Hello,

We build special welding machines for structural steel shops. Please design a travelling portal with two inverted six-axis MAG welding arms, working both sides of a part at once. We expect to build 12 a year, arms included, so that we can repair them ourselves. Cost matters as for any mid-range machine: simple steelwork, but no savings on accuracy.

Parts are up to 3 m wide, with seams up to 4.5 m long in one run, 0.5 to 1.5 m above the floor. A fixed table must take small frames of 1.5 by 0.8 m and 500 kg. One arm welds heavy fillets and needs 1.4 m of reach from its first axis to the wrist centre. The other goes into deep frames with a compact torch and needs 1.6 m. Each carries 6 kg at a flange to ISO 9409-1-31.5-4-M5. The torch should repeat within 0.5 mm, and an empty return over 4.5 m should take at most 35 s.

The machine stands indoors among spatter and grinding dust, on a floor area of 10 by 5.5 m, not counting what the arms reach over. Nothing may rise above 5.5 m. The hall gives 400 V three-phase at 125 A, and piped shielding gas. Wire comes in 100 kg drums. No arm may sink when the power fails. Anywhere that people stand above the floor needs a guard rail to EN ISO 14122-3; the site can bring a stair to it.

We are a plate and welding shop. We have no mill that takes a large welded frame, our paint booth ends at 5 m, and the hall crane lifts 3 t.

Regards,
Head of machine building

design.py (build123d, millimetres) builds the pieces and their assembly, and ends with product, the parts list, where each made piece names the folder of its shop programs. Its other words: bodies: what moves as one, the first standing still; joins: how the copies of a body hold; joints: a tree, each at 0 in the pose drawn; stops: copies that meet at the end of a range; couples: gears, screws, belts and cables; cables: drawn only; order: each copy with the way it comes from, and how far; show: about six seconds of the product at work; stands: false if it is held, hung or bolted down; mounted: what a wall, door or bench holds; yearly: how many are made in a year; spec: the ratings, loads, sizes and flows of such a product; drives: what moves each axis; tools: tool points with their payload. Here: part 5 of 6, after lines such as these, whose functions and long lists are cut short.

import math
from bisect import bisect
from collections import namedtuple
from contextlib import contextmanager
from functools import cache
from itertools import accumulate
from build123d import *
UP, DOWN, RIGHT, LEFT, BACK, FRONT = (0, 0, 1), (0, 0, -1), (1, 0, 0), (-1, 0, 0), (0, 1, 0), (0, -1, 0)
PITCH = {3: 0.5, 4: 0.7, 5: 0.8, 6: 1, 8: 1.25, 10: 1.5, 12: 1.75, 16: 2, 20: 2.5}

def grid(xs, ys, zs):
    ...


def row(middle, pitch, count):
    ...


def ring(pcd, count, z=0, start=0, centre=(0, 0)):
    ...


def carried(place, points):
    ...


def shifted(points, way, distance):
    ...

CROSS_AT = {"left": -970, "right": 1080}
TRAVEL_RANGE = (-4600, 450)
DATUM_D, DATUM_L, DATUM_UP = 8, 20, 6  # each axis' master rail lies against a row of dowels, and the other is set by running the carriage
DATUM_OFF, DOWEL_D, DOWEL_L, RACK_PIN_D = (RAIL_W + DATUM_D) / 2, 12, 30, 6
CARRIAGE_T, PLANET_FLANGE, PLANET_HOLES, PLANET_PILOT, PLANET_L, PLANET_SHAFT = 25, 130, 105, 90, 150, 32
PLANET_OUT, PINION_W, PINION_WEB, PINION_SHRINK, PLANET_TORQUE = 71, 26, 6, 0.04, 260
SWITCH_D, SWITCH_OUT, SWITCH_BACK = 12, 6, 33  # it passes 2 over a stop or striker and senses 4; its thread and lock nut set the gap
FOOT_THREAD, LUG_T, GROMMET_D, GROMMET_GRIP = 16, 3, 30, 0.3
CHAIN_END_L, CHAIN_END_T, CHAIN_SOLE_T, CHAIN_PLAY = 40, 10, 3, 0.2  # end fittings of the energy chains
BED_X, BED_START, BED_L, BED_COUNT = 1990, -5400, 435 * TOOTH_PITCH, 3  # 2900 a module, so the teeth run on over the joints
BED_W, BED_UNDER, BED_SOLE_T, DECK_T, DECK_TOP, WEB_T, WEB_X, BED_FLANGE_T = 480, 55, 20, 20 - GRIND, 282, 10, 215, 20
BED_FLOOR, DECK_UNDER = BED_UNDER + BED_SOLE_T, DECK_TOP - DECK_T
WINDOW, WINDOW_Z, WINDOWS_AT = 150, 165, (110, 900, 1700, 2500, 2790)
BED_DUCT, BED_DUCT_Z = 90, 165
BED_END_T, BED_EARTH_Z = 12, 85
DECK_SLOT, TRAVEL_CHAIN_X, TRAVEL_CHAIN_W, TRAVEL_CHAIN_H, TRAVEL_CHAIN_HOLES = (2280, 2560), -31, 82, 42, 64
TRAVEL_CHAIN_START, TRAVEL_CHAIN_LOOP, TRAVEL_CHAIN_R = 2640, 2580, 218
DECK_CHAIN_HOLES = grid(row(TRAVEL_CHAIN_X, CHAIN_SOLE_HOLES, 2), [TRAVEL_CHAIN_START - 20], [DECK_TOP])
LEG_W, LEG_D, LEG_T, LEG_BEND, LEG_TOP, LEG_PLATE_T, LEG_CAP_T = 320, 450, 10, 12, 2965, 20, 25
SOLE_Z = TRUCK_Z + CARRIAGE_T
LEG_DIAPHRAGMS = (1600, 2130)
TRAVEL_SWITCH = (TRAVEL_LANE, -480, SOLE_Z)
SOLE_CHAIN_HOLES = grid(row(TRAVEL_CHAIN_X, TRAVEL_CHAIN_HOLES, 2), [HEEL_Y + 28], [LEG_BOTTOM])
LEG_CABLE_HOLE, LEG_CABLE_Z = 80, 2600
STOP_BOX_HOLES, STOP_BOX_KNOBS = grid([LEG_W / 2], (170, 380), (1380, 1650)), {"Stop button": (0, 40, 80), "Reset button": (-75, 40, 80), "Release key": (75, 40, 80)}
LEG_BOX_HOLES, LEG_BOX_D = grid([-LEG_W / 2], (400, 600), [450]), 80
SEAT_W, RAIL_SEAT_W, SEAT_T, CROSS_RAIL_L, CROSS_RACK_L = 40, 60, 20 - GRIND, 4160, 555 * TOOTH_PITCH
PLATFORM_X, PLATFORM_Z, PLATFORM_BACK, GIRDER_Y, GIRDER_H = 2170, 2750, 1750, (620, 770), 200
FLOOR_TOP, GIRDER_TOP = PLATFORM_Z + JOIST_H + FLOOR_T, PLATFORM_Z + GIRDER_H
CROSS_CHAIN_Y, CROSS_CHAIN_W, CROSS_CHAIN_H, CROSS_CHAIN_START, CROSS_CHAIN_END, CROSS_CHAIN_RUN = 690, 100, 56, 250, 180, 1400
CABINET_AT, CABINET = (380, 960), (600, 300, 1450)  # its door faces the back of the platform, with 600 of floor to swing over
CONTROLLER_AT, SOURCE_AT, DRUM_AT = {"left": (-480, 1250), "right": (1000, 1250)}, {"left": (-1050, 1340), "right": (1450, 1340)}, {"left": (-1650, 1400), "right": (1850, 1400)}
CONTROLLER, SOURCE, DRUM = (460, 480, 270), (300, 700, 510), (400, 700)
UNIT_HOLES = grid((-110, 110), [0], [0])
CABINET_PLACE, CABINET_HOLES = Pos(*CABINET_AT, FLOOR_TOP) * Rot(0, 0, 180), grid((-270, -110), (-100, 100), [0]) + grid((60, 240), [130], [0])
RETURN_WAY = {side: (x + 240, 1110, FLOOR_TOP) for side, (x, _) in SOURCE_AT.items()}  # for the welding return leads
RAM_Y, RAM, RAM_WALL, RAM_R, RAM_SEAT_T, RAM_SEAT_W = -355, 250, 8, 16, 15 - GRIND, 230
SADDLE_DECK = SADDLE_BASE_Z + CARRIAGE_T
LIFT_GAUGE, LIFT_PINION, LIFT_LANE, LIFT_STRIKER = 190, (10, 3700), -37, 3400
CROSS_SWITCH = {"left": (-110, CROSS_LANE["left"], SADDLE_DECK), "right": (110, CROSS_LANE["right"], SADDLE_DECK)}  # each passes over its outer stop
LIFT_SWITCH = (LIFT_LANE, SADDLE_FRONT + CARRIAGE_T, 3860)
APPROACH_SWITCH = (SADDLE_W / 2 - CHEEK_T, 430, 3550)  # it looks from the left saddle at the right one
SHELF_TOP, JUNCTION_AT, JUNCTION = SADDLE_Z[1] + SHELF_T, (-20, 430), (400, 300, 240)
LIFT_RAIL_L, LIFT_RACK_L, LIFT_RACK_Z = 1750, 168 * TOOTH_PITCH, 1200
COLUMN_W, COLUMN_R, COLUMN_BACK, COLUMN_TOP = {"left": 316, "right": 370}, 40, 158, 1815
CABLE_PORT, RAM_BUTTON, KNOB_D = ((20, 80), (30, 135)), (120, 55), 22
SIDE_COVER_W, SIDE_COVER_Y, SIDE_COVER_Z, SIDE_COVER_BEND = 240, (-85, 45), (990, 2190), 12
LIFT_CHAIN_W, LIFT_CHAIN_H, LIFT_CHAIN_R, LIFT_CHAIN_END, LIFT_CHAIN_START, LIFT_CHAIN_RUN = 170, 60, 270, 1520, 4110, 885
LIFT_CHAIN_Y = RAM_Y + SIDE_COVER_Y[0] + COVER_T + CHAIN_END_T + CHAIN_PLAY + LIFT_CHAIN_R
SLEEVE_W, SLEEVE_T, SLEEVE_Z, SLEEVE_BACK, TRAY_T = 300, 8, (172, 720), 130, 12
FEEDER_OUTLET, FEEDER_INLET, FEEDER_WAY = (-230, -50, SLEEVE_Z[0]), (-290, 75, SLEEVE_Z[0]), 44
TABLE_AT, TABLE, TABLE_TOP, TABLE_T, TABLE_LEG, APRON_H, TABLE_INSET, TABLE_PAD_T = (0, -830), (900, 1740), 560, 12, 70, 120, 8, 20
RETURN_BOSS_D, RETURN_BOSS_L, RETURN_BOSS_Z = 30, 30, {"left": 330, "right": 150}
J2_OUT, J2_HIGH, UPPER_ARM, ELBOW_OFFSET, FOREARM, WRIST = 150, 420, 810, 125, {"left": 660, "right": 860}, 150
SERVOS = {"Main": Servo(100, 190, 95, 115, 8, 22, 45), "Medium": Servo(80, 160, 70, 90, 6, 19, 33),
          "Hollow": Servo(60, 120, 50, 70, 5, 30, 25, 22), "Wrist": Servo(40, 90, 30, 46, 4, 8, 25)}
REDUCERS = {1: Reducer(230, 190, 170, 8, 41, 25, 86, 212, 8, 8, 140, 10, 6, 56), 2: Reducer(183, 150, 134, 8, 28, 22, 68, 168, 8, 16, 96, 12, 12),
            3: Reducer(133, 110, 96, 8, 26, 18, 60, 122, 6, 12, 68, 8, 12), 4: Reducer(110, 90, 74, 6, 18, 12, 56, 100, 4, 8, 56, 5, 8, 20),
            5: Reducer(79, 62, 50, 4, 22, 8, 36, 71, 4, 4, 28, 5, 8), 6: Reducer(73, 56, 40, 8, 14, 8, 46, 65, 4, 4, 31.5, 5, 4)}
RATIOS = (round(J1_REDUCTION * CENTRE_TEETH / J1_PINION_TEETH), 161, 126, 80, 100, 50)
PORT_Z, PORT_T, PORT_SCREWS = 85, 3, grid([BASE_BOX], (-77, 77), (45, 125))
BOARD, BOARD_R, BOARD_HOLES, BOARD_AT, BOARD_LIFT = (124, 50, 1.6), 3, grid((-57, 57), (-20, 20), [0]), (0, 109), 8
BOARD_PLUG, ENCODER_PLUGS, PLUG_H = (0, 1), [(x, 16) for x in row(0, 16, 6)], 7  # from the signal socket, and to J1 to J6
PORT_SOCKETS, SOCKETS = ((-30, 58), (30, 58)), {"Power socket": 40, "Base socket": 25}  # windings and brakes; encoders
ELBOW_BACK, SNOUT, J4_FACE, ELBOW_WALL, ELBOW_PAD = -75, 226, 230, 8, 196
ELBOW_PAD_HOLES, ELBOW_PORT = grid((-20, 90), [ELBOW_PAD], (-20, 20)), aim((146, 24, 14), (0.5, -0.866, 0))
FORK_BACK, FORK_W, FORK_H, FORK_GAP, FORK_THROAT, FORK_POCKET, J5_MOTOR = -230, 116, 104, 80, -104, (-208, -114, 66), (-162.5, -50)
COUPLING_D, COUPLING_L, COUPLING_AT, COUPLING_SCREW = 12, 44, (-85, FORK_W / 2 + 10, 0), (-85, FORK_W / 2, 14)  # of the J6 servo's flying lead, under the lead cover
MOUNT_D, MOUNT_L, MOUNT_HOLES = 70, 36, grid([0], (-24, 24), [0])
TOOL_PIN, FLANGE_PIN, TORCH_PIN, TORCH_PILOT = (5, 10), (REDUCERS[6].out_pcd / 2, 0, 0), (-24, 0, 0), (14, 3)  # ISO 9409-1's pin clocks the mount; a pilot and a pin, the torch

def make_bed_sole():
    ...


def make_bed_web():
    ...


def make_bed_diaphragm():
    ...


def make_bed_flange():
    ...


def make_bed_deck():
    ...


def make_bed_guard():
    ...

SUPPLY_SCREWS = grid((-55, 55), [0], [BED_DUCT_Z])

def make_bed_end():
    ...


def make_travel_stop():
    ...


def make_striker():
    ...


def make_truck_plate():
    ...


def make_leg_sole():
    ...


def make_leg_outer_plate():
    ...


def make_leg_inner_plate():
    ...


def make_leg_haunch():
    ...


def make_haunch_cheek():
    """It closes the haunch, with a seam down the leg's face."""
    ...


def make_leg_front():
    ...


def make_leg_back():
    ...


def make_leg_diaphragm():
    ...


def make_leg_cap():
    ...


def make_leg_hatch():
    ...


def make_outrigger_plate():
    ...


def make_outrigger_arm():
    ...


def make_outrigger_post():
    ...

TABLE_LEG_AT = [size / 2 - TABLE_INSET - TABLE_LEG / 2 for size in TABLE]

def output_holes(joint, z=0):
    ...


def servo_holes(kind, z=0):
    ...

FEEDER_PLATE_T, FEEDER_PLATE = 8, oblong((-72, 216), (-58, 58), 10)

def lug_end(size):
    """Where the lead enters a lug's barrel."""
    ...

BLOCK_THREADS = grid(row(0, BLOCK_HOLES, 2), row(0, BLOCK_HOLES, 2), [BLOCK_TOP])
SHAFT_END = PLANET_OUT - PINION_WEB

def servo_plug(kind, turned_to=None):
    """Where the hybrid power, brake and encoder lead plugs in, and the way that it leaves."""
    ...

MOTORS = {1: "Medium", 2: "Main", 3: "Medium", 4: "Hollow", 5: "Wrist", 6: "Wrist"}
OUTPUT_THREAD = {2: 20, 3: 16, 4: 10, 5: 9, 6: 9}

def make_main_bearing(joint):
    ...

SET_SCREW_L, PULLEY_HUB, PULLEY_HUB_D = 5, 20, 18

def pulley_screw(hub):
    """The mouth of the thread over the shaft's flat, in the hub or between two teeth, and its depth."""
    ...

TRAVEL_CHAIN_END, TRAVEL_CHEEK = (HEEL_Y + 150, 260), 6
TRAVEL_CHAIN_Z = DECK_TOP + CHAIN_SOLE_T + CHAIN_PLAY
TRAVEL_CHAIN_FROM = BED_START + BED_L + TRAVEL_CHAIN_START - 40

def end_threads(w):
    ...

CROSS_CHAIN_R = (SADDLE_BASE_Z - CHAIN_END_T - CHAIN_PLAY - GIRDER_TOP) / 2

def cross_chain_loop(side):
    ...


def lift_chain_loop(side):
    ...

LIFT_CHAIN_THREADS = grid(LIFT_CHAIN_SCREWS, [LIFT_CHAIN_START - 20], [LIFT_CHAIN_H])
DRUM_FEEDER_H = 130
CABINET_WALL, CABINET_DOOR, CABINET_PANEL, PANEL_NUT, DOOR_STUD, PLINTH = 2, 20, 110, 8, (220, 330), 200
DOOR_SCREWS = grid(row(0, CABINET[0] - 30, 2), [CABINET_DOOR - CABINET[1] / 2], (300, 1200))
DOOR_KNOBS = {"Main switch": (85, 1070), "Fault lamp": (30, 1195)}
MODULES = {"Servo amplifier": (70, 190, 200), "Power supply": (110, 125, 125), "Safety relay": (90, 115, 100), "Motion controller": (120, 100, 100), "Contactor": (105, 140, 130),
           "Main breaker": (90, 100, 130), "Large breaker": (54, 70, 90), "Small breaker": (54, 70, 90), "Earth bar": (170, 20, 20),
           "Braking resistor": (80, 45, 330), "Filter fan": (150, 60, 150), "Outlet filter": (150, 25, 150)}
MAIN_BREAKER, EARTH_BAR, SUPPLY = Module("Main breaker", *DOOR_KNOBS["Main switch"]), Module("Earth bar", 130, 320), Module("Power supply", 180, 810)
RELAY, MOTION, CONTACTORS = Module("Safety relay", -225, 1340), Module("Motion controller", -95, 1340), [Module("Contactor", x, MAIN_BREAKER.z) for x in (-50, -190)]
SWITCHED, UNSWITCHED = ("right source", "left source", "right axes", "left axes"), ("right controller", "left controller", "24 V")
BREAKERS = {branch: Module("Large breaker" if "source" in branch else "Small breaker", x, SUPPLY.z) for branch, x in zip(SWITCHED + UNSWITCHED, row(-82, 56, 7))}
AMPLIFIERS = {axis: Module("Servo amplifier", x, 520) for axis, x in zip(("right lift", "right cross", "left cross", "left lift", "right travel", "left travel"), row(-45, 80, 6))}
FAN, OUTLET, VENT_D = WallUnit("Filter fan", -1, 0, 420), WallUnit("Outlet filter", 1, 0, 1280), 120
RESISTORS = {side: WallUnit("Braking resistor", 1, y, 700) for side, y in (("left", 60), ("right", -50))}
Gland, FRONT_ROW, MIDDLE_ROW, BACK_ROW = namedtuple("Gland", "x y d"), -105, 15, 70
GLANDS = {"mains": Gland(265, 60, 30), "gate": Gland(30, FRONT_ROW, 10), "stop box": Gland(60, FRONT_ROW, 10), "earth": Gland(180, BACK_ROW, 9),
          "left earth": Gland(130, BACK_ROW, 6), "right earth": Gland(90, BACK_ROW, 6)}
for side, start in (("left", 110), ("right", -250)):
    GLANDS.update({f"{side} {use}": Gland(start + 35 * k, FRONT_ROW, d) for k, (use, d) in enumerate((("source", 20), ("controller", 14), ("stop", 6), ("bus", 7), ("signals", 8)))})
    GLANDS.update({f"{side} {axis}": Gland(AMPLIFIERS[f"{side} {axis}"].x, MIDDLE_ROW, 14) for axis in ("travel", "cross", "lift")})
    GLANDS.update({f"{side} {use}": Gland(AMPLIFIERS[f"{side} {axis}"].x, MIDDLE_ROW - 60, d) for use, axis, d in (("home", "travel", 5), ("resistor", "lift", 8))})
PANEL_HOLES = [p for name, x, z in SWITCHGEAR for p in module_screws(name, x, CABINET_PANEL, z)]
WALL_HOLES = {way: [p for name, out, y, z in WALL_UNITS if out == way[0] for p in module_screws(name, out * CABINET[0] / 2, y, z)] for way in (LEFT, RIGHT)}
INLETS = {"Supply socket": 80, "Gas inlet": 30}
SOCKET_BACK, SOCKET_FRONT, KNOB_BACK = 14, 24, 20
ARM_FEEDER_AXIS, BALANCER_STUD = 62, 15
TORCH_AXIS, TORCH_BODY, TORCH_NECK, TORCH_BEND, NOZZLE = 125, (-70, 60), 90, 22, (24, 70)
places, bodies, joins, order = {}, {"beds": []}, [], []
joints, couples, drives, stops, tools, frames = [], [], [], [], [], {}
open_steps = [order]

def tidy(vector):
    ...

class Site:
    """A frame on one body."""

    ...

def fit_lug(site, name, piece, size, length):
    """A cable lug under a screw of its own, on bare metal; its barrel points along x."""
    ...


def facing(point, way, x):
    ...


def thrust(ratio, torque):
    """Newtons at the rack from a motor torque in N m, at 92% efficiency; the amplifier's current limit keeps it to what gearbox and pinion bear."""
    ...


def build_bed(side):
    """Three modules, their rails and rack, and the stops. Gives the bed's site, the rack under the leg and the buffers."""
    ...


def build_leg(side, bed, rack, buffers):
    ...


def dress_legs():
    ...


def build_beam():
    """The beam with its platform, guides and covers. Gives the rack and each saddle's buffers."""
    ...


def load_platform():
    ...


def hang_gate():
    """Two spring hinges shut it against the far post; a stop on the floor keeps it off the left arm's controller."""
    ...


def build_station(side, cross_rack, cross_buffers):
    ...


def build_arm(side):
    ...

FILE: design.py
def build_table():
    table = Site("beds", Pos(*TABLE_AT, 0))
    corners = [Pos(x, y, 0) for x, y, _ in grid(*(row(0, 2 * at, 2) for at in TABLE_LEG_AT), [0])]
    with table.aside("table", travel=100):
        top = table.fit("Table top")
        legs = table.fit("Table leg", *corners, way=DOWN, weld=top)
        for k, (x, y) in enumerate(zip(*(row(0, 2 * at, 2) for at in TABLE_LEG_AT))):
            table.fit("Long apron", Pos(x, 0, 0) * Rot(0, 0, 90), way=DOWN, travel=520, weld=top + legs[2 * k:2 * k + 2])
            table.fit("Short apron", Pos(0, y, 0), way=DOWN, travel=520, weld=top + legs[k::2])
        for corner, leg in zip(corners, legs):
            table.fit("Table pad", corner, way=DOWN, travel=30, weld=[leg])
        table.fit("Levelling foot", *corners, way=DOWN, travel=40)
        for side, z in RETURN_BOSS_Z.items():
            post = table.at(corners[0] * facing((0, TABLE_LEG / 2 + RETURN_BOSS_L, z), BACK, DOWN))
            post.fit("Return boss", travel=30, weld=legs[:1])
            fit_lug(post, f"{side} return", "Return lug", 10, 16)


def build_portal():
    joints.append({"name": "travel", "type": "slide", "on": "beds", "moves": "portal", "at": [0, 0, DECK_TOP], "axis": BACK, "range": list(TRAVEL_RANGE)})
    beds = {side: build_bed(side) for side in CROSS_AT}
    left, right = (beds[side][0] for side in CROSS_AT)
    for bed, piece, y, way in ((left, "Supply socket", BED_START - BED_END_T, FRONT), (right, "Gas inlet", BED_START + BED_COUNT * BED_L + BED_END_T, BACK)):
        frames[piece] = bed.at(facing((0, y, BED_DUCT_Z), way, RIGHT))
        frames[piece].fit(piece)
        bed.screw(6, 12, shifted(SUPPLY_SCREWS, BACK, y), way, 4)
    fit_lug(frames["Supply socket"].at(Pos(0, BED_EARTH_Z - BED_DUCT_Z, 0)), "bed earth", "Earth lug", 8, 12)
    left.fit("Travel chain end", Pos(TRAVEL_CHAIN_X, TRAVEL_CHAIN_FROM + CHAIN_END_L / 2, DECK_TOP))
    left.fit("Sunk screw M4x12", *(Pos(x, BED_START + BED_L + y, z + CHAIN_SOLE_T) for x, y, z in DECK_CHAIN_HOLES))
    motors = [build_leg(side, *beds[side]) for side in CROSS_AT]
    # Both legs' servos drive the travel, kept in step by the motion controller; the force is that of both, and the left one is named
    drives.append({"joint": "travel", "by": motors[0], "rated": 2 * thrust(40, 4.8), "peak": 2 * thrust(40, 14.3), "speed": 167, "brake": True})
    open_steps[-1].append({"put": frames["left leg"].hold("Travel chain", Pos(TRAVEL_CHAIN_X, 0, TRAVEL_CHAIN_Z)), "in_place": "threaded"})
    frames["left leg"].screw(6, 25, SOLE_CHAIN_HOLES, UP, 10)
    dress_legs()
    rack, buffers = build_beam()
    load_platform()
    for side in CROSS_AT:
        build_station(side, rack, buffers[side])
        build_arm(side)
    hang_gate()
    build_table()


build_portal()

# Cables. A route is a list of corners, each fixed to a body
cables = []
CREAM, EARTH, BUS = "#e6dfbc plastic", "#7fa31c plastic", "#2f7a3c plastic"
portal = Site("portal")


def cable(d, route, finish="black rubber"):
    spans = [b.at - a.at for a, b in zip(route, route[1:])]
    turns = [0, *(math.radians(a.get_angle(b)) for a, b in zip(spans, spans[1:])), 0]
    wish = [(corner.radius or 5 * d) * math.tan(turn / 2) for corner, turn in zip(route, turns)]
    share = [1, *(min(1, span.length / (a + b or 1)) for span, a, b in zip(spans, wish, wish[1:])), 1]
    marks = [(route[0].body, route[0].at, spans[0])]
    for k, (body, at, _) in enumerate(route[1:-1], 1):
        a, b, t = spans[k - 1].normalized(), spans[k].normalized(), wish[k] * min(share[k:k + 2])
        middle = [(body, at + (b - a).normalized() * t * math.tan(turns[k] / 4), a + b)] if turns[k] > 0.8 else []
        marks += [(body, at - a * t, a), *middle, (body, at + b * t, b)]
    marks.append((route[-1].body, route[-1].at, spans[-1]))
    marks = [mark for mark, ahead in zip(marks, marks[1:]) if (ahead[1] - mark[1]).length > 2] + marks[-1:]
    cables.append({"d": d, "finish": finish, "through": [[body, [round(c, 1) for c in at], tidy(way.normalized())] for body, at, way in marks]})


def alongside(route, offset):
    """The route that keeps its distance from another, round every corner."""
    ways = [(b.at - a.at).normalized() for a, b in zip(route, route[1:])]
    offset, out = Vector(offset), []
    for corner, a, b in zip(route, [ways[0], *ways], [*ways, ways[-1]]):
        offset -= a * (offset.dot(a + b) / a.dot(a + b))
        out.append(corner._replace(at=corner.at + offset))
        offset -= b * offset.dot(b)
    return out


def plugged(name, straight, turned_to=None):
    """The last two corners of a servo's lead; an angled plug may be turned to either side."""
    site, kind = frames[f"{name} servo"]
    plug, way = servo_plug(kind, turned_to)
    return site.via(*shifted([plug], way, straight), plug)


def lugged(name, straight):
    """The last two corners of a lead that ends in a lug."""
    site, size = frames[name]
    return site.via(*shifted([lug_end(size)], RIGHT, straight), lug_end(size))


def terminal(module, dx=0, top=False, dy=0):
    _, depth, height = MODULES[module.name]
    return module.x + dx, CABINET_PANEL - depth / 2 + dy, module.z + height * (0.5 if top else -0.5)


UNDER_FLOOR, ON_FLOOR, FRONT_LANE, BOX_X, WIRE_BEND = PLATFORM_Z - 45, FLOOR_TOP + 50, 860, (LEG_W + LEG_BOX_D) / 2 + 4, 120


def out_of_cabinet(name, start, z):
    """From a terminal through the cable's gland, down to a height in the room; what comes from the upper rows passes in front of the amplifiers."""
    cabinet, (x, y, d) = frames["cabinet"], GLANDS[name]
    turn = start[2] - 3 * d - 10
    inside = [start] if start[:2] == (x, y) else [start, (*start[:2], turn), (start[0], y, turn), (x, y, min(turn - 40, PLINTH + 130))] if y == FRONT_ROW else [start, (*start[:2], turn), (x, y, turn - 25)]
    return cabinet.via(*inside, (x, y, z - FLOOR_TOP))


def wire_out(name, start, z, onward, finish="black rubber"):
    """A cable of the cabinet; onward gives the rest of its route from the point under its gland."""
    head = out_of_cabinet(name, start, z)
    cable(GLANDS[name].d, head + onward(head[-1].at), finish)


def eased(route):
    """No corner of a wire conduit is tighter than the wire springs back from."""
    return [corner._replace(radius=max(corner.radius, WIRE_BEND)) for corner in route]


def wire_supply():
    """Mains, the gate's line and both welding returns: through the left bed and the travel chain to the leg box, and up to the platform."""
    bed, leg, cabinet = Site("beds", Pos(-BED_X, 0, 0)), frames["left leg"], frames["cabinet"]
    x, low, r = TRAVEL_CHAIN_X, TRAVEL_CHAIN_Z + TRAVEL_CHAIN_H / 2, TRAVEL_CHAIN_R - TRAVEL_CHAIN_H / 2
    slot, end = BED_START + BED_L + DECK_SLOT[0], (TRAVEL_CHAIN_END[0], TRAVEL_CHAIN_Z + TRAVEL_CHAIN_END[1] - TRAVEL_CHAIN_H / 2)
    top = end[1] + (low + 2 * r - end[1]) * (TRAVEL_CHAIN_LOOP + r - end[0]) / (TRAVEL_CHAIN_LOOP - 10 - end[0])
    window, mains_y = BED_START + BED_L + WINDOWS_AT[-1], CABINET_AT[1] - GLANDS["mains"].y
    way_in = (bed.via((0, slot - 300, BED_DUCT_Z), (0, slot + 10, BED_DUCT_Z), (x, slot + 190, low)) + leg.via((x, 700, low))
              + leg.via((x, TRAVEL_CHAIN_LOOP + r, low), (x, TRAVEL_CHAIN_LOOP + r, top), r=1.2 * r) + leg.via((x, 780, end[1] - 13), (BOX_X, 822, 505), (BOX_X, 650, 505), r=95))
    rise = leg.via((BOX_X, 610, 545), (BOX_X, 690, 780), (BOX_X, 830, 1170), r=600) + leg.via((BOX_X, mains_y, UNDER_FLOOR))
    for d, dx, dz in ((30, -19, 0), (10, 15, 10)):
        cable(d, bed.via((dx / 2, BED_START - BED_END_T, BED_DUCT_Z + dz)) + alongside(way_in, (dx, 0, dz)))
    inlet, (gland_x, gland_y, _) = terminal(MAIN_BREAKER, top=True), GLANDS["mains"]
    over = inlet[2] + 130
    cable(30, alongside(rise, (-19, 0, 0)) + cabinet.via((gland_x, gland_y, UNDER_FLOOR - FLOOR_TOP), (gland_x, gland_y, over), (*inlet[:2], over), inlet, r=90))
    wire_out("gate", terminal(RELAY, -30), UNDER_FLOOR, lambda at: portal.via((-640, at.Y, UNDER_FLOOR)) + leg.via((BOX_X, 900, 2060)) + alongside(rise[:-1], (15, -14, 0))[::-1])
    for side, dx, dy in (("left", 5.5, -20), ("right", 24, 0)):
        floor = bed.via((1370 + dy, -1380, 9), (540 + dy, -250, 9), (480 + dy, window + dy, 9), (330, window + dy, WINDOW_Z), (x + dx, window + dy, WINDOW_Z), r=60)
        up_the_slot = bed.via((x + dx, slot + 180, BED_FLOOR + 40), (x + dx, slot + 180, low - 7), r=55)
        cable(17, lugged(f"{side} return", 81)[::-1] + floor + up_the_slot + alongside(way_in, (dx, 0, -7))[3:])
        (hole_x, hole_y, _), run, under = RETURN_WAY[side], alongside(rise, (dx, 0, 0)), PLATFORM_Z - 12 + dy
        cable(17, run[:-1] + portal.via((run[-1].at.X, mains_y + 40, under), (hole_x - 250, hole_y, under), (hole_x, hole_y, under), (hole_x, hole_y, ON_FLOOR + 60),
                                        (SOURCE_AT[side][0] + SOURCE[0] / 2, hole_y, ON_FLOOR + 60), r=60))
    cable(9, frames["Supply socket"].via((INLETS["Supply socket"] / 2, 0, 20), (95, 0, 20)) + lugged("bed earth", 47), EARTH)


def wire_cabinet():
    cabinet = frames["cabinet"]

    def link(d, a, b, over, finish="black rubber"):
        cable(d, cabinet.via(a, (*a[:2], over), (*b[:2], over), b), finish)

    def drop(d, a, b, first, last):
        """From under one module to the top of a lower one."""
        cable(d, cabinet.via(a, (*a[:2], a[2] - first), (*b[:2], b[2] + last), b))

    for dx in row(0, 30, 3):  # single cores of 50 mm2
        link(13, terminal(MAIN_BREAKER, dx, dy=dx), terminal(CONTACTORS[0], dx, dy=20 + dx), 945)
        link(13, terminal(CONTACTORS[0], dx, True, dx), terminal(CONTACTORS[1], dx, True, dx), 1195)
    for branch, breaker in BREAKERS.items():
        feed = CONTACTORS[1] if branch in SWITCHED else MAIN_BREAKER
        drop(16 if "source" in branch else 10, terminal(feed, (breaker.x - feed.x) / 4, dy=-30), terminal(breaker, top=True), 55, 50)
    link(10, terminal(BREAKERS["24 V"]), terminal(SUPPLY, -20), 700)

    def in_front(d, a, b, first, last, finish="black rubber"):
        """Between rows that aren't neighbours; first and last are the heights at which it turns."""
        cable(d, cabinet.via(a, (*a[:2], first), (a[0], FRONT_ROW + 12, first), (b[0], FRONT_ROW + 12, last), (*b[:2], last), b), finish)

    for k, module in enumerate((RELAY, MOTION)):
        in_front(5, terminal(SUPPLY, 15 * k, True), terminal(module, 38), 910, 1255)
    link(5, terminal(RELAY, top=True), terminal(MOTION, top=True), 1420)
    for k, contactor in enumerate(CONTACTORS):
        drop(4, terminal(RELAY, 10 * k, dy=40), terminal(contactor, -45, True, 55), 30, 100)
    lamp, start = DOOR_KNOBS["Fault lamp"], terminal(MOTION, 50, dy=20)
    cable(4, cabinet.via(start, (*start[:2], 1260), (lamp[0], start[1], 1240), (lamp[0], start[1], lamp[1]), (lamp[0], CABINET[1] / 2 - KNOB_BACK, lamp[1])))
    start = terminal(SUPPLY, 30)
    cable(4, cabinet.via(start, (*start[:2], 690), (start[0], FRONT_ROW, 690), (-250, FRONT_ROW, 395), (-270, FAN.y, 395), (MODULES[FAN.name][1] * -0.9 - CABINET[0] / 2, FAN.y, 395)))
    amplifiers = list(AMPLIFIERS.values())
    for axis, amplifier in AMPLIFIERS.items():
        drop(10, terminal(BREAKERS[f"{axis.split()[0]} axes"]), terminal(amplifier, 15, True, 50), 50, 50)
        in_front(5, terminal(RELAY, 20), terminal(amplifier, -15, True, -20), 1245, 670)  # safe torque off, and 24 V for its logic and brake
    in_front(6, terminal(MOTION, -40), terminal(amplifiers[0], -20, True, -70), 1250, 655, BUS)
    for amplifier, ahead in zip(amplifiers, amplifiers[1:]):
        link(6, terminal(amplifier, 20, True, -70), terminal(ahead, -20, True, -70), 650, BUS)
    for side, (_, out, y, z) in RESISTORS.items():
        w, d, h = MODULES["Braking resistor"]
        x = out * (CABINET[0] + d) / 2
        wire_out(f"{side} resistor", terminal(AMPLIFIERS[f"{side} lift"], dy=-60), ON_FLOOR + 50, lambda at: cabinet.via((x - 150, y, 100), (x, y, 100), (x, y, z - h / 2)))
    start, end = terminal(EARTH_BAR, 73, top=True), terminal(MAIN_BREAKER, 35, True, 35)
    cable(9, cabinet.via(start, (*start[:2], 380), (245, start[1], 460), (245, start[1], 1180), (*end[:2], 1180), end), EARTH)
    wire_out("earth", terminal(EARTH_BAR, 50), UNDER_FLOOR, lambda at: lugged("portal earth", 97), EARTH)
    start, (x, z) = terminal(EARTH_BAR, 75), DOOR_STUD
    cable(6, cabinet.via(start, (*start[:2], 260), (x, -20, 260), (x, -60, z), (x, CABINET_WALL + 16 - CABINET[1] / 2, z)), EARTH)

def wire_legs():
    for side in CROSS_AT:
        leg, amplifier = frames[f"{side} leg"], AMPLIFIERS[f"{side} travel"]
        to_switch = leg.via((-15, 40, 900), (TRAVEL_SWITCH[0], -200, 470), (*TRAVEL_SWITCH[:2], 470), (*TRAVEL_SWITCH[:2], SOLE_Z + SWITCH_BACK))
        for use, dx, dy, tail in (("travel", 15, 0, plugged(f"{side} travel", 200)), ("home", -15, -60, to_switch)):
            wire_out(f"{side} {use}", terminal(amplifier, dy=dy), UNDER_FLOOR,
                     lambda at: leg.via((dx, at.Y, UNDER_FLOOR), (dx, 800, LEG_CABLE_Z), (dx, LEG_D / 2, LEG_CABLE_Z), (dx, 140, LEG_DIAPHRAGMS[0] - 50)) + tail)
    leg, x = frames["right leg"], LEG_W / 2 + 40
    wire_out("stop box", terminal(RELAY, -20), UNDER_FLOOR, lambda at: leg.via((120, at.Y, UNDER_FLOOR), (120, 520, 2500), (120, 520, 1680), (x - 20, 480, 1555), (x - 20, 275, 1555), (x + 20, 275, 1555)))
    cable(8, leg.via((x, 330, 1400), (x + 20, 330, 1150), (x - 10, 340, 800), (x + 90, 370, 430), (420, 370, 250), (420, 445, 250), r=150))
    bed, far = Site("beds", Pos(BED_X, 0, 0)), BED_START + BED_COUNT * BED_L + BED_END_T
    cable(16, bed.via((0, far + 20, BED_DUCT_Z), (0, far + 200, BED_DUCT_Z), (330, far + 200, 8), (330, far - 200, 8), r=120)  # shielding gas: the reel winds in what the portal's travel leaves slack
          + leg.via((330, 900, 8), (330, 740, 700), (330, 680, 900), (330, 560, 900), r=120))
    cable(16, leg.via((418, 490, 900), (500, 490, 840), (490, 330, 690), (260, 280, 640), (x - 20, 200, 800), (x - 20, 200, 950), r=200))
    behind, inlet = PLATFORM_BACK + 60, ON_FLOOR + 130
    for at_x, at_y in SOURCE_AT.values():
        cable(12, leg.via((x + 15, 200, 1230), (x + 15, 200, 1330), (x + 15, 520, 1330), (140, 540, 1700), (140, 540, 2480), (-60, PLATFORM_BACK - 60, UNDER_FLOOR))
              + portal.via((at_x + 200, PLATFORM_BACK - 60, UNDER_FLOOR), (at_x + 100, behind, UNDER_FLOOR), (at_x + 100, behind, inlet), (at_x + 100, at_y + SOURCE[1] / 2, inlet)))


def wire_station(side, out):
    saddle, ram, port = frames[f"{side} saddle"], frames[f"{side} ram"], frames[f"{side} port"]
    low, r, x = GIRDER_TOP + CROSS_CHAIN_H / 2, CROSS_CHAIN_R - CROSS_CHAIN_H / 2, 30 * out - 45
    far, high, back = out * (cross_chain_loop(side) + r), low + 2 * r, CROSS_CHAIN_Y + 35
    trunk = (portal.via((x, 1400, low), (x, CROSS_CHAIN_Y, low), r=90) + portal.via((far, CROSS_CHAIN_Y, low), (far, CROSS_CHAIN_Y, high), r=CROSS_CHAIN_R)
             + saddle.via((-out * 400, CROSS_CHAIN_Y, high), (-out * 400, back, 3690), (-out * 40, back, 3690), (-out * 40, back, 3900), r=90))

    def onward(at, dx, dz, z):
        """From a point on the platform through the cross chain, and up behind the saddle to a height."""
        run = alongside(trunk, (dx, 0, dz))
        first, last = run[0].at, run[-1].at
        return portal.via((first.X, at.Y, first.Z)) + run[1:-1] + [run[-1]._replace(at=Vector(last.X, last.Y, z))]

    def lead(head, dx, dz, z):
        """The same from a lane on the floor, out of which it rises."""
        lane = head[-1].at
        return head + portal.via((x + out * 300, lane.Y, lane.Z)) + onward(lane, dx, dz, z)

    def unit_front(at, size, dx, lane, z):
        return portal.via((at[side][0] + dx, at[side][1] - size[1] / 2, z), (at[side][0] + dx, lane, z))

    def to_unit(name, start, at, size, dx, lane, z, finish="black rubber"):
        """Out of the plinth's side and along a lane in front of the units."""
        edge = CABINET_AT[0] + out * (CABINET[0] / 2 - 20)
        wire_out(name, start, z, lambda p: portal.via((edge + out * 80, lane + 30, z), (edge + out * 150, lane, z)) + unit_front(at, size, dx, lane, z)[::-1], finish)

    to_unit(f"{side} controller", terminal(BREAKERS[f"{side} controller"]), CONTROLLER_AT, CONTROLLER, out * 190, FRONT_LANE + 60, ON_FLOOR + 40)
    to_unit(f"{side} source", terminal(BREAKERS[f"{side} source"]), SOURCE_AT, SOURCE, out * 90, FRONT_LANE, ON_FLOOR + 40)
    to_unit(f"{side} stop", terminal(RELAY, 5 * out), CONTROLLER_AT, CONTROLLER, out * 150, FRONT_LANE + 90, ON_FLOOR + 20)
    to_unit(f"{side} bus", terminal(MOTION, 10 * out), CONTROLLER_AT, CONTROLLER, out * 110, FRONT_LANE + 100, ON_FLOOR, BUS)
    # The controller starts and sets the arc over its own bus to the power source, which also runs the drum's feeder
    cable(7, unit_front(CONTROLLER_AT, CONTROLLER, out * 70, FRONT_LANE + 40, ON_FLOOR + 80) + unit_front(SOURCE_AT, SOURCE, -out * 90, FRONT_LANE + 40, ON_FLOOR + 80)[::-1], BUS)
    (drum_x, drum_y), drum_top = DRUM_AT[side], FLOOR_TOP + DRUM[1]
    motor = (drum_x, drum_y - 110, drum_top + DRUM_FEEDER_H / 2)
    cable(7, unit_front(SOURCE_AT, SOURCE, out * 100, FRONT_LANE + 40, ON_FLOOR + 300) + portal.via((drum_x, FRONT_LANE + 200, motor[2]), motor))

    box_back, box_z = JUNCTION_AT[1] + JUNCTION[1] / 2, SHELF_TOP + JUNCTION[2] / 2
    feeds = (("cross", terminal(AMPLIFIERS[f"{side} cross"]), 25, -12), ("lift", terminal(AMPLIFIERS[f"{side} lift"]), -25, 14), ("signals", terminal(RELAY, 30 + 5 * out), 26, 14))
    for k, (use, source, dx, dz) in enumerate(feeds):
        wire_out(f"{side} {use}", source, low + dz, lambda at: onward(at, dx, dz, box_z) + saddle.via((60 * k - 80, box_back + 60, box_z), (60 * k - 80, box_back, box_z)))

    def from_box(x, z):
        return saddle.via((x, JUNCTION_AT[1] + 85, SHELF_TOP), (x, JUNCTION_AT[1] + 85, z))

    cable(14, from_box(63, 3900) + plugged(f"{side} cross", 91))
    cable(14, from_box(-90, 3763) + saddle.via((-90, 290, 3763)) + plugged(f"{side} lift", 100))
    cable(5, from_box(125 * out - 25, 3700) + saddle.via((*CROSS_SWITCH[side][:2], 3640), (*CROSS_SWITCH[side][:2], SADDLE_DECK + SWITCH_BACK)))
    cable(5, from_box(-130, LIFT_SWITCH[2]) + saddle.via((LIFT_LANE, 0, LIFT_SWITCH[2]), (LIFT_LANE, LIFT_SWITCH[1] + SWITCH_BACK, LIFT_SWITCH[2])))
    if side == "left":
        tail = APPROACH_SWITCH[0] - SWITCH_BACK
        cable(5, from_box(100, 3660) + saddle.via((tail - 50, APPROACH_SWITCH[1], 3660), (tail - 50, *APPROACH_SWITCH[1:]), (tail, *APPROACH_SWITCH[1:])))

    def lift_chain(dx):
        x, r = (COLUMN_W[side] + SIDE_COVER_W) / 2 + dx, LIFT_CHAIN_R - LIFT_CHAIN_H / 2
        top, y = lift_chain_loop(side) + r, LIFT_CHAIN_Y - r - RAM_Y
        return (saddle.via((x, LIFT_CHAIN_Y + r, 3910), r=90) + saddle.via((x, LIFT_CHAIN_Y + r, top), (x, LIFT_CHAIN_Y - r, top), r=r) + ram.via((x, y, SIDE_COVER_Z[0] - 40), r=300))

    def beside_ram(k):
        """Down from the side cover: the k-th of the leads."""
        if side == "left":
            return ram.via((310 - 24 * k, -25, 460), r=300)
        return ram.via((400 - 38 * k, -45, 790), (345 - 12 * k, -25, 650), (315 - 12 * k, 15, 460), (148 + 20 * k, 172, 300), r=200)

    for k, (d, dx, dz) in enumerate(((20, 6, -12), (12, -8, 14)), 1):
        down, socket = beside_ram(k), (*PORT_SOCKETS[k - 1], PORT_T + SOCKET_FRONT)
        corner = down[-1].at - ram.frame.position
        turn = ram.via((corner.X, corner.Y, -socket[1]), (corner.X, 320, -socket[1]))
        cable(d, lead(unit_front(CONTROLLER_AT, CONTROLLER, out * (70 - 50 * k), FRONT_LANE + 30 * k, ON_FLOOR + dz), dx, dz, 3910) + lift_chain(45 - 28 * k) + down + turn + port.via((*socket[:2], socket[2] + 78), socket))

    down = beside_ram(2)
    corner = down[-1].at - ram.frame.position
    wire_out(f"{side} earth", terminal(EARTH_BAR, GLANDS[f"{side} earth"].x - EARTH_BAR.x), low + 3,
             lambda at: onward(at, 0, 3, 3910) + lift_chain(31.5) + down + ram.via((corner.X, corner.Y, -PORT_Z)) + lugged(f"{side} arm earth", 40), EARTH)

    weld_pack = lead(unit_front(SOURCE_AT, SOURCE, 0, FRONT_LANE + 5, ON_FLOOR - 11), -19, -11, 3910) + lift_chain(48) + beside_ram(0)
    # The drum's feeder pushes the wire into a roller conduit, which rises behind the saddle in wide bends
    outlet, lane = drum_top + DRUM_FEEDER_H, FRONT_LANE + 75
    drum = portal.via((drum_x, drum_y, outlet), (drum_x, drum_y, outlet + 160), (drum_x, lane, outlet + 20), (drum_x, lane, ON_FLOOR - 30), r=160)
    through = lead(drum, 10, 14, 3910)[:-3]
    conduit = eased(through + saddle.via((-out * 400, back, 3710), (160, back, 3710), (160, 420, 3900)) + lift_chain(-35) + beside_ram(3))
    if side == "left":
        wire_arm_feeder(ram, weld_pack, conduit)
    else:
        wire_column_feeder(ram, weld_pack, conduit)
        button = COLUMN_W["left"] / 2 - KNOB_BACK
        cable(4, from_box(120, 3910) + lift_chain(-55) + ram.via((230, 20, 700), (230, 50, 90), (button - 6, 50, 90), (button - 6, RAM_BUTTON[0] - 30, RAM_BUTTON[1]), (button + 3, RAM_BUTTON[0] - 11, RAM_BUTTON[1])))


def wire_arm_feeder(ram, weld_pack, conduit):
    """Left: both hang down beside the arm, lie in a loop in the upper arm's carrier and enter the feeder on the elbow; the torch cable loops from there to the torch."""
    _, _, upper, elbow, forearm, *_ = frames["left arm"]
    y = ELBOW_PAD + FEEDER_PLATE_T + ARM_FEEDER_AXIS
    loop = ram.via((270, -5, -254), (266, -25, -800), r=400) + upper.via((640, 190, 240), (600, -90, 200), (170, -70, 200), (170, 170, 200), (560, 150, 200), (700, 20, 200), (1080, 0, 170), r=130)
    tail = elbow.via((-230, y, 0), (-45, y, 0), r=130)
    cable(24, weld_pack + loop + tail)
    cable(10, conduit + eased(alongside(loop + tail, (-22, 0, 0))))
    rear = (TORCH_BODY[0], 0, TORCH_AXIS)
    cable(27, elbow.via((233, y, 0), (330, y, 0), (300, 410, -280), r=110) + forearm.via(*carried(forearm.frame.inverse() * elbow.frame, [(640, 310, -150), (800, 190, 20)]), r=300)
          + frames["left tool"].via(*shifted([rear], LEFT, 90), rear, r=150))
    cable(4, frames["left tool"].via((-55, 0, TORCH_AXIS - 18), (-55, 0, -7), (-MOUNT_D / 2, 0, -7)))


def wire_column_feeder(ram, weld_pack, conduit):
    """Right: both pass behind the arm's base to the feeder; the torch cable hangs over the balancer's saddle and falls to the torch."""
    cable(24, weld_pack + ram.via((148, 176, -20), (60, 295, -25), (-250, 270, -25), (*FEEDER_INLET[:2], -20), FEEDER_INLET))
    cable(10, conduit + ram.via((208, 190, -20), (90, 320, -25), (-270, 295, -25), (-330, 165, 60), (-330, 165, 760), r=120))
    cable(24, ram.via((-330, 165, 760), (-330, 165, 890), (-440, 20, 900), (-445, -15, SLEEVE_Z[0] + 500), r=90), CREAM)  # the conduit's guide sleeve
    hook, tool = frames["hook"], frames["right tool"]
    end = tool.via(*carried(tool.frame.inverse() * ram.frame, [(-570, -650, -1055), (-597, -745, -1157), (-500, -795, -1250)]), r=200)
    cable(32, ram.via(FEEDER_OUTLET, (-260, -50, 20), (-320, -100, -260), (-530, -190, -240), r=200) + hook.via((0, 100, -900), (0, 100, -712), (0, -100, -712), (0, -100, -900), r=100)
          + ram.via((-470, -370, -700), r=600) + ram.via((-450, -450, -950), r=200) + end[:2])
    cable(14, [end[1], end[2]._replace(radius=60)] + tool.via((164, -15, -22), (93, 0, -22), r=45))
    cable(4, tool.via((68, 25, -7), (68, 58, -7), (0, 58, -7), (0, MOUNT_D / 2, -7)))


def wire_arm(side):
    base, turret, upper, elbow, _, wrist, _, fork = frames[f"{side} arm"]
    port = frames[f"{side} port"]
    back, top = PORT_T - SOCKET_BACK, -BOARD_LIFT - BOARD[2] - PLUG_H

    def from_board(x, y):
        return port.via((BOARD_AT[0] - x, BOARD_AT[1] + y, top), (BOARD_AT[0] - x, BOARD_AT[1] + y, top - 30))

    cable(8, from_board(*BOARD_PLUG) + port.via((*PORT_SOCKETS[1], top - 30), (*PORT_SOCKETS[1], back)))
    contacts = iter(zip(ring(24, 6, centre=PORT_SOCKETS[0]), ENCODER_PLUGS))

    def bore(x, y, z):
        """A hybrid lead splits in the base: its winding and brake cores end on the power socket, and its encoder cores on their plug of the board."""
        (u, v, _), plug = next(contacts)
        cable(4, from_board(*plug) + port.via((u, v + 25, -60), (u, v, -70), (u, v, -85)))
        return port.via((u, v, back), (u, v, -110)) + base.via((x, y, PORT_SOCKETS[0][1])) + turret.via((x, y, z))

    cable(11, bore(0, -16, 320) + turret.via((0, -100, 320), (-210, -60, 320), (-210, 53, 470), r=60) + plugged(f"{side} J1", 61))
    cable(12, bore(4, 12, 320) + turret.via((4, 100, 320)) + plugged(f"{side} J2", 70, LEFT))
    to_link = turret.via((-260, -50, 300), (-260, -20, 490), (-20, -20, 540), r=80) + upper.via((220, 10, 10), (220, 10, 130), (645, 10, 106), (645, 10, 25), r=45)
    into_elbow = Site(elbow.body, elbow.frame * ELBOW_PORT)
    round_elbow = upper.via((700, 130, 25), (770, 120, 165), (770, -150, 170), r=70) + elbow.via((260, -70, 95), r=70) + into_elbow.via((0, 0, 80), (0, 0, 0), r=70)
    cable(19, to_link[-1:] + round_elbow)  # corrugated sleeve over the wrist's leads; the elbow servo's is tied to it
    for joint, d, x, y, off in ((3, 11, 16, -4, (0, 0, -9)), (4, 7, -14, 4, (0, 0, 3)), (5, 5, -14, -8, (0, -4, 10)), (6, 5, 0, 0, (0, 4, 10))):
        run = alongside(turret.via((x, -75, 300)) + to_link, turret.way(off))
        route = bore(x, y, 300 + off[2]) + run
        if joint == 3:
            tied_on = alongside(to_link[-1:] + round_elbow[:4], upper.way((0, 0, -15)))
            cable(d, route[:-1] + tied_on + elbow.via((170, -10, -122), r=70) + plugged(f"{side} J3", 60, RIGHT))
            continue
        route += round_elbow[:-1] + into_elbow.via((0, 0, -50)) + elbow.via((80, 95, 42))
        if joint == 4:
            cable(d, route + elbow.via((18, 140, 42)) + plugged(f"{side} J4", 36))
            continue
        z = 3 if joint == 5 else -3
        route += elbow.via((25, ELBOW_OFFSET + z, 42), (25, ELBOW_OFFSET + z, 0), (J4_FACE, ELBOW_OFFSET + z, 0), r=18) + fork.via((FORK_BACK - 60, 0, z), (FORK_POCKET[0] + 9, 0, z), (FORK_POCKET[0] + 9, COUPLING_AT[1], z), r=17)
        near, far = (shifted([COUPLING_AT], way, COUPLING_L / 2)[0] for way in (LEFT, RIGHT))
        cable(d, route + (plugged(f"{side} J5", 32) if joint == 5 else fork.via(near)))
    cable(5, fork.via(far, (-30, 72, 0), (-2, 72, 0), r=16) + plugged(f"{side} J6", 16))  # the J6 servo's own flying lead, whose plug passes the trunnion


wire_supply()
wire_cabinet()
wire_legs()
for station, outward in (("left", -1), ("right", 1)):
    wire_station(station, outward)
    wire_arm(station)


# What each piece is
RED, WHITE, PALE, GREY, DARK, YELLOW, ORANGE, BLACK = "#b3161c paint", "#e6e8e9 paint", "#b4bab4 paint", "#868b8e paint", "#2c2e2e paint", "#d99a1c paint", "#dc440f paint", "#111213 paint"
STEEL, SHEET, STAINLESS, IRON, ALLOY = "mild steel S235", "steel DC01", "stainless steel 304", "cast iron", "aluminium A356"
MADE = [
    (STEEL, PALE, "Bed sole, Bed web, Bed diaphragm, Bed flange, Bed deck, Bed end, Bed guard, Travel stop, Chain trough, Slotted trough"),
    (STEEL, RED, "Truck plate, Leg sole, Leg outer plate, Leg inner plate, Leg haunch, Haunch cheek, Leg front, Leg back, Leg diaphragm, Leg cap, Leg hatch, Beam foot"),
    (STEEL, YELLOW, "Outrigger plate, Outrigger arm, Outrigger post, Outrigger deck, Outrigger foot"),
    (STEEL, GREY, "Beam tube, Front tube, Beam bulkhead, Beam end, Rail seat, Rack seat, Cross stop, Striker, Cover rib, Platform hanger, Platform girder, Platform joist, Platform edge, Platform stringer, Left floor, Right floor, Toe board"),
    (STEEL, GREY, "Guard post, Guard rail, Kick plate, End rail, End knee rail, Rail stay, Hinge post, Hinge stile, Gate stile, Gate bar, Gate kick plate, Gate stop"),
    (SHEET, WHITE, "Long beam cover, Short beam cover, Beam end cap, Long column cover, Short column cover, Column skirt, Side cover"),
    (STEEL, "#d5d8d4 paint", "Saddle front, Saddle base, Saddle cheek, Bumper, Ram tube, Ram foot, Ram top, Ram seat, Lift stop, Cap bar, Short lug, Long lug"),
    (STEEL, "#d5d8d4 paint", "Bracket sleeve, Upper tray, Lower tray, Large gusset, Small gusset, Bracket rib"),
    (STEEL, DARK, "Shelf post, Saddle shelf"),
    (STEEL, "#b59a62 paint", "Chain bracket"),
    (STEEL, BLACK, "Boom post, Boom, Connector plate, Feeder plate"),
    ("ABS", "#e6e8e9 plastic", "Narrow cap, Wide cap"),
    (STAINLESS, "stainless steel", "Table top, Table leg, Short apron, Long apron, Table pad, Return boss"),
    (IRON, BLACK, "Arm base"),
    (IRON, ORANGE, "Arm turret"),
    (ALLOY, ORANGE, "Upper arm, Elbow housing, Short forearm, Long forearm, Wrist fork, Wrist housing, Belt cover, Lead cover"),
    ("aluminium 1050-H14", BLACK, "Elbow cap"),
    ("aluminium 6061-T6", "aluminium", "Forearm hub"),
    ("steel C45", "blackened steel", "Wrist trunnion"),
    ("structural steel S355", "blackened steel", "Shoulder ring, Elbow ring"),
    ("FR4", "green", "Battery board"),
]
pieces = {name: {"folder": name.lower().replace(" ", "_"), "material": material, "finish": finish} for material, finish, names in MADE for name in names.split(", ")}


def threads(points, way, d, depth, male=False, pitch=None):
    return [{"male": male, "d": d, "pitch": pitch or PITCH[d], "from": tidy(p), "to": tidy(q)} for p, q in zip(points, shifted(points, way, -depth))]


def buy(piece, name, kg, finish="steel", material="steel", **more):
    pieces[piece] = {"bought": name, "grams": round(kg * 1000), "finish": finish, "material": material, **more}


def stud(d, length, pitch=None):
    return threads([(0, 0, 0)], UP, d, length, True, pitch)


# Cap screws are of class 12.9 and tightened to torque; every screw on the portal and the arms goes in with threadlocker
SCREW_STANDARDS = {"Screw": "ISO4762", "Button": "ISO7380", "Sunk": "ISO10642", "Set": "ISO4026"}
for piece in places:
    if "crew M" in piece:
        pieces[piece] = {"bought": f"{SCREW_STANDARDS[piece.split()[0]]} {piece.split()[-1]}", "finish": "blackened steel"}
pieces["Dowel"] = {"bought": "ISO2338 12x30"}
pieces["Datum dowel"] = {"bought": f"ISO2338 {DATUM_D}x{DATUM_L}"}
pieces["Rack dowel"] = {"bought": f"ISO2338 {RACK_PIN_D}x{DOWEL_L}"}
pieces["Tool dowel"] = {"bought": "ISO2338 {}x{}".format(*TOOL_PIN)}
pieces["Washer M6"] = {"bought": "ISO7089 M6"}
pieces["Lock nut M8"] = {"bought": "ISO7040 M8"}
pieces["Standoff"] = {"bought": "STANDOFF M3x11"}
pieces["Wrist bearing inner ring"] = pieces["Wrist bearing outer ring"] = {"bought": "BEARING 6004"}
for piece, pad, kg in (("Levelling foot", "100 pad", 1), ("Anchor foot", "100 pad with a floor fixing lug, hole 17.5", 1.3)):
    buy(piece, f"swivel levelling foot M16, 30 kN, {pad}, with lock nut", kg, "blackened steel", threads=threads([(0, 0, BED_UNDER)], DOWN, FOOT_THREAD, 35, True))
buy("Large buffer", "polyurethane buffer 50 x 50, M10 stud", 0.12, "#a81414 plastic", "TPU", threads=stud(10, 15))
buy("Small buffer", "polyurethane buffer 30 x 30, M8 stud", 0.04, "#a81414 plastic", "TPU", threads=stud(8, 12))
buy("Home switch", "inductive proximity switch M12, 24 V, 4 mm", 0.04, "chrome", "brass", threads=stud(SWITCH_D, CARRIAGE_T + SWITCH_OUT, 1))
buy("Approach switch", "ultrasonic proximity switch M12, 24 V, 600 mm", 0.04, "chrome", "brass", threads=stud(SWITCH_D, CARRIAGE_T + SWITCH_OUT, 1))
buy("Lubricator", "gas-driven grease cartridge 120 ml, M10, with brush", 0.25, "#d8d2b8 plastic", "PA6", threads=stud(10, 14))
buy("Return lug", "crimp lug 95 mm2, M10", 0.05, "copper", "copper")
buy("Earth lug", "crimp lug 35 mm2, M8", 0.02, "copper", "copper")
buy("Small earth lug", "crimp lug 10 mm2, M5", 0.005, "copper", "copper")
buy("Grommet", "push-in cable grommet 30", 0.006, "black rubber", "rubber EPDM")
buy("Cable liner", "cable protection tube 56 x 3", 0.07, "black rubber", "rubber NBR")
buy("Sleeve fitting", "push-in fitting 24 for corrugated sleeve", 0.008, "black rubber", "rubber EPDM")
buy("Link plug", "push-in blanking plug 15", 0.003, "black rubber", "rubber EPDM")
buy("Hose clamp", "twin hose clamp 15, DIN 3015-3", 0.05, "black plastic", "PA6")
for piece in ("Post hinge half", "Gate hinge half"):
    buy(piece, "self-closing spring hinge 100 x 100 x 5, 2 N m when shut and 4 N m at 90 degrees, for gates to 40 kg", 0.28, "stainless steel", "stainless steel")
HOSE_CARRIER = "hose carrier 230 x 300 for a robot's arm, with two band clamps"
buy("Hose carrier", HOSE_CARRIER, 0.55, "black plastic", "PA6-GF30")
for piece in ("Long carrier band", "Short carrier band"):
    buy(piece, HOSE_CARRIER, 0.045, "stainless steel", "stainless steel", flexible=True)
buy("Lead coupling", "hybrid plug and socket 12 mm, keyed, 12 contacts, 3 A, with holder", 0.03, "black plastic", "PA6-GF30 V0")
GUIDE, RACK_SET = "linear ball guide, size 35", "helical rack and pinion set, module 2, pitch 6.667, 24 teeth, hardened and ground, 11 kN"
for axis, rail, rack in (("Travel", BED_L, BED_L), ("Cross", CROSS_RAIL_L, CROSS_RACK_L), ("Lift", LIFT_RAIL_L, LIFT_RACK_L)):
    buy(f"{axis} rail", GUIDE, 0.0063 * rail)
    buy(f"{axis} rack", RACK_SET, 0.0041 * rack, "blackened steel")
buy("Guide block", GUIDE, 1.45, "blackened steel", threads=threads(BLOCK_THREADS, UP, 8, 13))
buy("Short travel rail", GUIDE, 0.0063 * BED_L / 2)
buy("Pinion", RACK_SET, 0.28, "blackened steel")
for gearbox, ratio in (("Slow gearbox", 40), ("Fast gearbox", 20)):
    name = f"planetary gearbox 115, {ratio}:1, {PLANET_TORQUE} N m"
    buy(f"{gearbox} case", name, 5.2, DARK, threads=threads(servo_holes("Main", -PLANET_L), DOWN, 8, 18))
    buy(f"{gearbox} carrier", name, 2.6, threads=threads([(0, 0, SHAFT_END)], UP, 8, 22))
    buy(f"{gearbox} sun", name, 0.25)
for kind, rating, brake, kg in (("Main", "1.5 kW 4.8 N m", 8, 6.4), ("Medium", "1 kW 3.2 N m", 3.8, 4), ("Hollow", "200 W 0.64 N m, hollow shaft", 1.3, 1.5), ("Wrist", "100 W 0.32 N m", 0.6, 0.65)):
    name = f"AC servo motor {rating}, 3000 rpm and 5000 at most, with 24 V holding brake of {brake} N m and absolute encoder"
    for part, share, finish in (("stator", 0.55, BLACK), ("rotor", 0.25, "steel"), ("brake", 0.15, BLACK), ("encoder", 0.05, "black plastic")):
        buy(f"{kind} servo {part}", name, kg * share, finish)
for joint, (kind, kg) in enumerate((("hollow cycloidal reducer 50C with centre gear and pinion", 14.6), ("cycloidal reducer 60N", 8.9), ("cycloidal reducer 25N", 3.8), ("hollow strain wave gearbox 25, 258 N m tilting", 2.3), ("strain wave gearbox 17", 0.7), ("strain wave gearbox 14", 0.55)), 1):
    r, name = REDUCERS[joint], f"{kind}, {RATIOS[joint - 1]}:1, with main bearing and lip seal"
    buy(f"J{joint} reducer case", name, kg * 0.38, "blackened steel", threads=threads(servo_holes(MOTORS[joint], -r.length), DOWN, SERVOS[MOTORS[joint]].bolt, 10) if joint in (4, 6) else [])
    buy(f"J{joint} reducer output", name, kg * 0.52, threads=threads(output_holes(joint), UP, r.out_bolt, OUTPUT_THREAD[joint]) if joint > 1 else [])
    buy(f"J{joint} reducer input", name, (0.07, 0.26, 0.17, 0.16, 0.04, 0.035)[joint - 1])
    buy(f"J{joint} reducer bearing", name, make_main_bearing(joint).volume * 7e-6)
    buy(f"J{joint} reducer seal", name, kg * 0.005, "black rubber", "rubber NBR")
buy("J1 centre gear", pieces["J1 reducer case"]["bought"], 0.8)
buy("Lead tube", "cable protection tube 20 x 1 for a hollow gearbox", 0.08, "stainless steel", "stainless steel")
for piece, hub, kg in (("Motor pulley", PULLEY_HUB, 0.035), ("Wrist pulley", 0, 0.025)):
    mouth, depth = pulley_screw(hub)
    buy(piece, "toothed pulley HTD 5M, 20 teeth" + ", with hub" * bool(hub), kg, "aluminium", "aluminium", threads=threads([mouth], RIGHT, 3, depth))
buy("Tension roller", "eccentric tension roller 24 x 10", 0.05)
buy("Wrist belt", "toothed belt HTD 425-5M-9", 0.016, "black rubber", "rubber CR")
TRAVEL_BAND, CROSS_BAND, LIFT_BAND = (f"energy chain {size}, with end fittings and strain relief" for size in ("42 x 82, for gliding", "56 x 100", "60 x 170"))
buy("Travel chain", TRAVEL_BAND, 7.5, "black plastic", "PA6-GF30")
buy("Travel chain end", TRAVEL_BAND, 0.06, "zinc steel")
for side in CROSS_AT:
    buy(f"{side.title()} cross chain", CROSS_BAND, 4.8, "black plastic", "PA6-GF30")
    buy(f"{side.title()} lift chain", LIFT_BAND, 5.2, "black plastic", "PA6-GF30", threads=threads(LIFT_CHAIN_THREADS, UP, 6, 16))
buy("Cross chain end", CROSS_BAND, 0.5, "zinc steel", threads=threads(end_threads(CROSS_CHAIN_W), DOWN, 6, CHAIN_END_T))
buy("Lift chain end", LIFT_BAND, 0.7, "zinc steel", threads=threads(end_threads(LIFT_CHAIN_W), DOWN, 6, CHAIN_END_T))
UNIT_THREADS = threads(UNIT_HOLES, DOWN, 8, 16)
buy("Arm controller", "six-axis robot controller 400 V 5 kVA, with safety board, drive contactors, braking resistor, and EtherCAT to the cell and the power source", 35, GREY, threads=UNIT_THREADS)
buy("Power source", "MAG inverter 400 V 34 A, 500 A at 60%, with torch cooler and bus interface", 55, "#a81414 paint", threads=UNIT_THREADS)
buy("Wire drum", "welding wire drum 100 kg with hood", 100, "#9a7b52 paint", threads=UNIT_THREADS + threads([(0, 0, DRUM[1])], UP, 20, 20))
buy("Drum feeder", "assist wire feeder 42 V 60 W, torque controlled, for a drum hood", 2.5, BLACK, "aluminium", threads=stud(20, 18))
ENCLOSURE = "steel enclosure 600 x 300 x 1450, IP54, with plinth, cable glands, door, earth stud and mounting panel"
buy("Cabinet", ENCLOSURE, 58, DARK, threads=threads(CABINET_HOLES, DOWN, 8, 12) + threads(PANEL_HOLES, FRONT, 5, PANEL_NUT) + threads(DOOR_SCREWS, FRONT, 6, 16)
    + [thread for way, holes in WALL_HOLES.items() for thread in threads(holes, way, 5, PANEL_NUT)])
buy("Cabinet door", ENCLOSURE, 14, DARK)
buy("Servo amplifier", "servo amplifier 400 V 1.5 kW, 5.4 A, 16 A peak, EtherCAT, with safe torque off, brake output and braking chopper", 2.1, "dark grey plastic", "PC-ABS V0")
buy("Power supply", "power supply 400 V to 24 V 20 A", 1.5, "aluminium", "aluminium")
buy("Safety relay", "two-channel configurable safety relay 24 V, with monitored reset and delayed outputs", 0.4, "yellow plastic", "PC-ABS V0")
buy("Motion controller", "motion controller 24 V, EtherCAT master for six servo axes and two robots, with digital inputs", 0.7, "grey plastic", "PC-ABS V0")
buy("Braking resistor", "braking resistor 100 ohm 1000 W, IP65, with thermal switch", 2.2, "aluminium", "aluminium")
buy("Filter fan", "filter fan 24 V 10 W, 100 m3/h, IP54", 0.8, "dark grey plastic", "PC-ABS V0")
buy("Outlet filter", "outlet filter 150, IP54", 0.25, "dark grey plastic", "PC-ABS V0")
buy("Contactor", "contactor 400 V 150 A, 24 V coil, with mirror contact", 2, "grey plastic", "PA6-GF30 V0")
buy("Main breaker", "circuit breaker 400 V 125 A, three poles, with shaft for a door handle", 1.3, "grey plastic", "PA6-GF30 V0")
buy("Large breaker", "circuit breaker 400 V 40 A, three poles", 0.4, "grey plastic", "PA6-GF30 V0")
buy("Small breaker", "circuit breaker 400 V 16 A, three poles", 0.4, "grey plastic", "PA6-GF30 V0")
buy("Earth bar", "earth terminal bar, 24 ways", 0.5, "brass", "brass")
KNOB_THREAD = stud(KNOB_D, KNOB_BACK, 1)
buy("Main switch", "lockable door handle for the main breaker, 22 mm mounting", 0.1, "#e0b414 plastic", "PA6-GF30 V0", threads=KNOB_THREAD)
buy("Fault lamp", "signal lamp 24 V, 22 mm mounting", 0.05, "#c81e14 plastic", "PC", threads=KNOB_THREAD)
buy("Stop button", "emergency stop button, two break contacts, 22 mm mounting", 0.08, "#b01414 plastic", "PA6-GF30 V0", threads=KNOB_THREAD)
buy("Reset button", "push button 24 V, blue, 22 mm mounting", 0.04, "#1c4fa8 plastic", "PA6-GF30 V0", threads=KNOB_THREAD)
buy("Release key", "key switch 24 V with spring return, two contacts, 22 mm mounting", 0.07, "black plastic", "PA6-GF30 V0", threads=KNOB_THREAD)
buy("Junction box", "terminal box 400 x 300 x 240, IP65", 7, WHITE, threads=UNIT_THREADS)

buy("Stop box", "control station 240 x 230 x 80, IP65", 2, WHITE, threads=threads(list(STOP_BOX_KNOBS.values()), UP, KNOB_D, 8, pitch=1))
buy("Air unit", "filter and pressure regulator unit for shielding gas, 10 bar", 1.4, WHITE, "aluminium")
buy("Leg box", "terminal box for the travel chain, with lockable isolator 400 V 160 A and two welding return studs", 3, BLACK)
buy("Hose reel", "spring hose reel with stand, 10 m", 5, "#10181a plastic", "PP")
buy("Cam switch", "inductive safety limit switch 24 V, 15 mm, two channels", 0.8, BLACK, "aluminium")
buy("Supply socket", "panel inlet 400 V 125 A, three poles, earth and twelve signal contacts, keyed", 0.6, "#b01414 plastic", "PA6-GF30 V0")
buy("Gas inlet", "gas coupling with stop valve on a wall flange, 10 bar", 0.6, "brass", "brass")
buy("Power socket", "circular panel connector size 40, keyed, 36 contacts, 400 V 16 A", 0.22, "chrome", "brass", threads=stud(SOCKETS["Power socket"], SOCKET_BACK, 1.5))
buy("Base socket", "circular panel connector M25, keyed, 17 contacts, 60 V 3 A", 0.09, "chrome", "brass", threads=stud(SOCKETS["Base socket"], SOCKET_BACK, 1.5))
for d, pitch in ((KNOB_D, 1), *((size, 1.5) for size in SOCKETS.values())):
    buy(f"Lock nut M{d}", f"panel lock nut M{d} x {pitch}", 0.009, "chrome", "brass", threads=threads([(0, 0, 0)], DOWN, d, 4, pitch=pitch))
buy("Column feeder", "four-roll wire feeder 42 V 120 W, with gas valve", 12, BLACK, "aluminium", threads=threads(grid((-70, 70), [0], [0]), DOWN, 8, 16))
buy("Arm feeder", "robot wire feeder 42 V 90 W, with gas valve", 5.5, BLACK, "aluminium")
buy("Balancer", "hose balancer with saddle, 5 kg", 1.1, "#d8d6cc paint", threads=threads([(0, 0, 0)], DOWN, 8, BALANCER_STUD, True))
buy("Hose saddle", "hose balancer with saddle, 5 kg", 0.3, "#5a1410 plastic", "PA6")
buy("Collision mount", "torch collision sensor, ISO 9409-1-31.5-4-M5", 0.55, "#1c1712 paint", "aluminium", threads=threads(shifted(MOUNT_HOLES, UP, MOUNT_L), UP, 5, 10))
TORCH, SHORT_TORCH = "robot MAG torch 500 A, 22 degree neck, with holder", "compact robot MAG torch 350 A, with side connector"
buy("Torch holder", TORCH, 0.4, "aluminium", "aluminium")
buy("Torch body", TORCH, 0.9, "black plastic", "brass")
buy("Gas nozzle", TORCH, 0.1, "copper", "copper")
buy("Short torch", SHORT_TORCH, 0.7, "#5a3018 paint", "brass")
buy("Short nozzle", SHORT_TORCH, 0.05, "copper", "copper")


def copies(piece, shape):
    return [place * shape for place in places[piece]]


if __name__ == "__main__":
    assembly = Compound(children=[
        *copies("Bed sole", make_bed_sole()),  # Bed sole
        *copies("Bed diaphragm", make_bed_diaphragm()),  # Bed diaphragm
        *copies("Bed flange", make_bed_flange()),  # Bed flange
        *copies("Bed web", make_bed_web()),  # Bed web
        *copies("Bed deck", make_bed_deck()),  # Bed deck
        *copies("Travel stop", make_travel_stop()),  # Travel stop
        *copies("Striker", make_striker()),  # Striker
        *copies("Bed end", make_bed_end()),  # Bed end
        *copies("Bed guard", make_bed_guard()),  # Bed guard
        *copies("Truck plate", make_truck_plate()),  # Truck plate
        *copies("Leg sole", make_leg_sole()),  # Leg sole
        *copies("Leg outer plate", make_leg_outer_plate()),  # Leg outer plate
        *copies("Leg front", make_leg_front()),  # Leg front
        *copies("Leg back", make_leg_back()),  # Leg back
        *copies("Leg diaphragm", make_leg_diaphragm()),  # Leg diaphragm
        *copies("Leg inner plate", make_leg_inner_plate()),  # Leg inner plate
        *copies("Leg haunch", make_leg_haunch()),  # Leg haunch
        *copies("Leg cap", make_leg_cap()),  # Leg cap
        *copies("Leg hatch", make_leg_hatch()),  # Leg hatch
        *copies("Haunch cheek", make_haunch_cheek()),  # Haunch cheek
        *copies("Outrigger plate", make_outrigger_plate()),  # Outrigger plate
        *copies("Outrigger arm", make_outrigger_arm()),  # Outrigger arm
        *copies("Outrigger post", make_outrigger_post()),  # Outrigger post
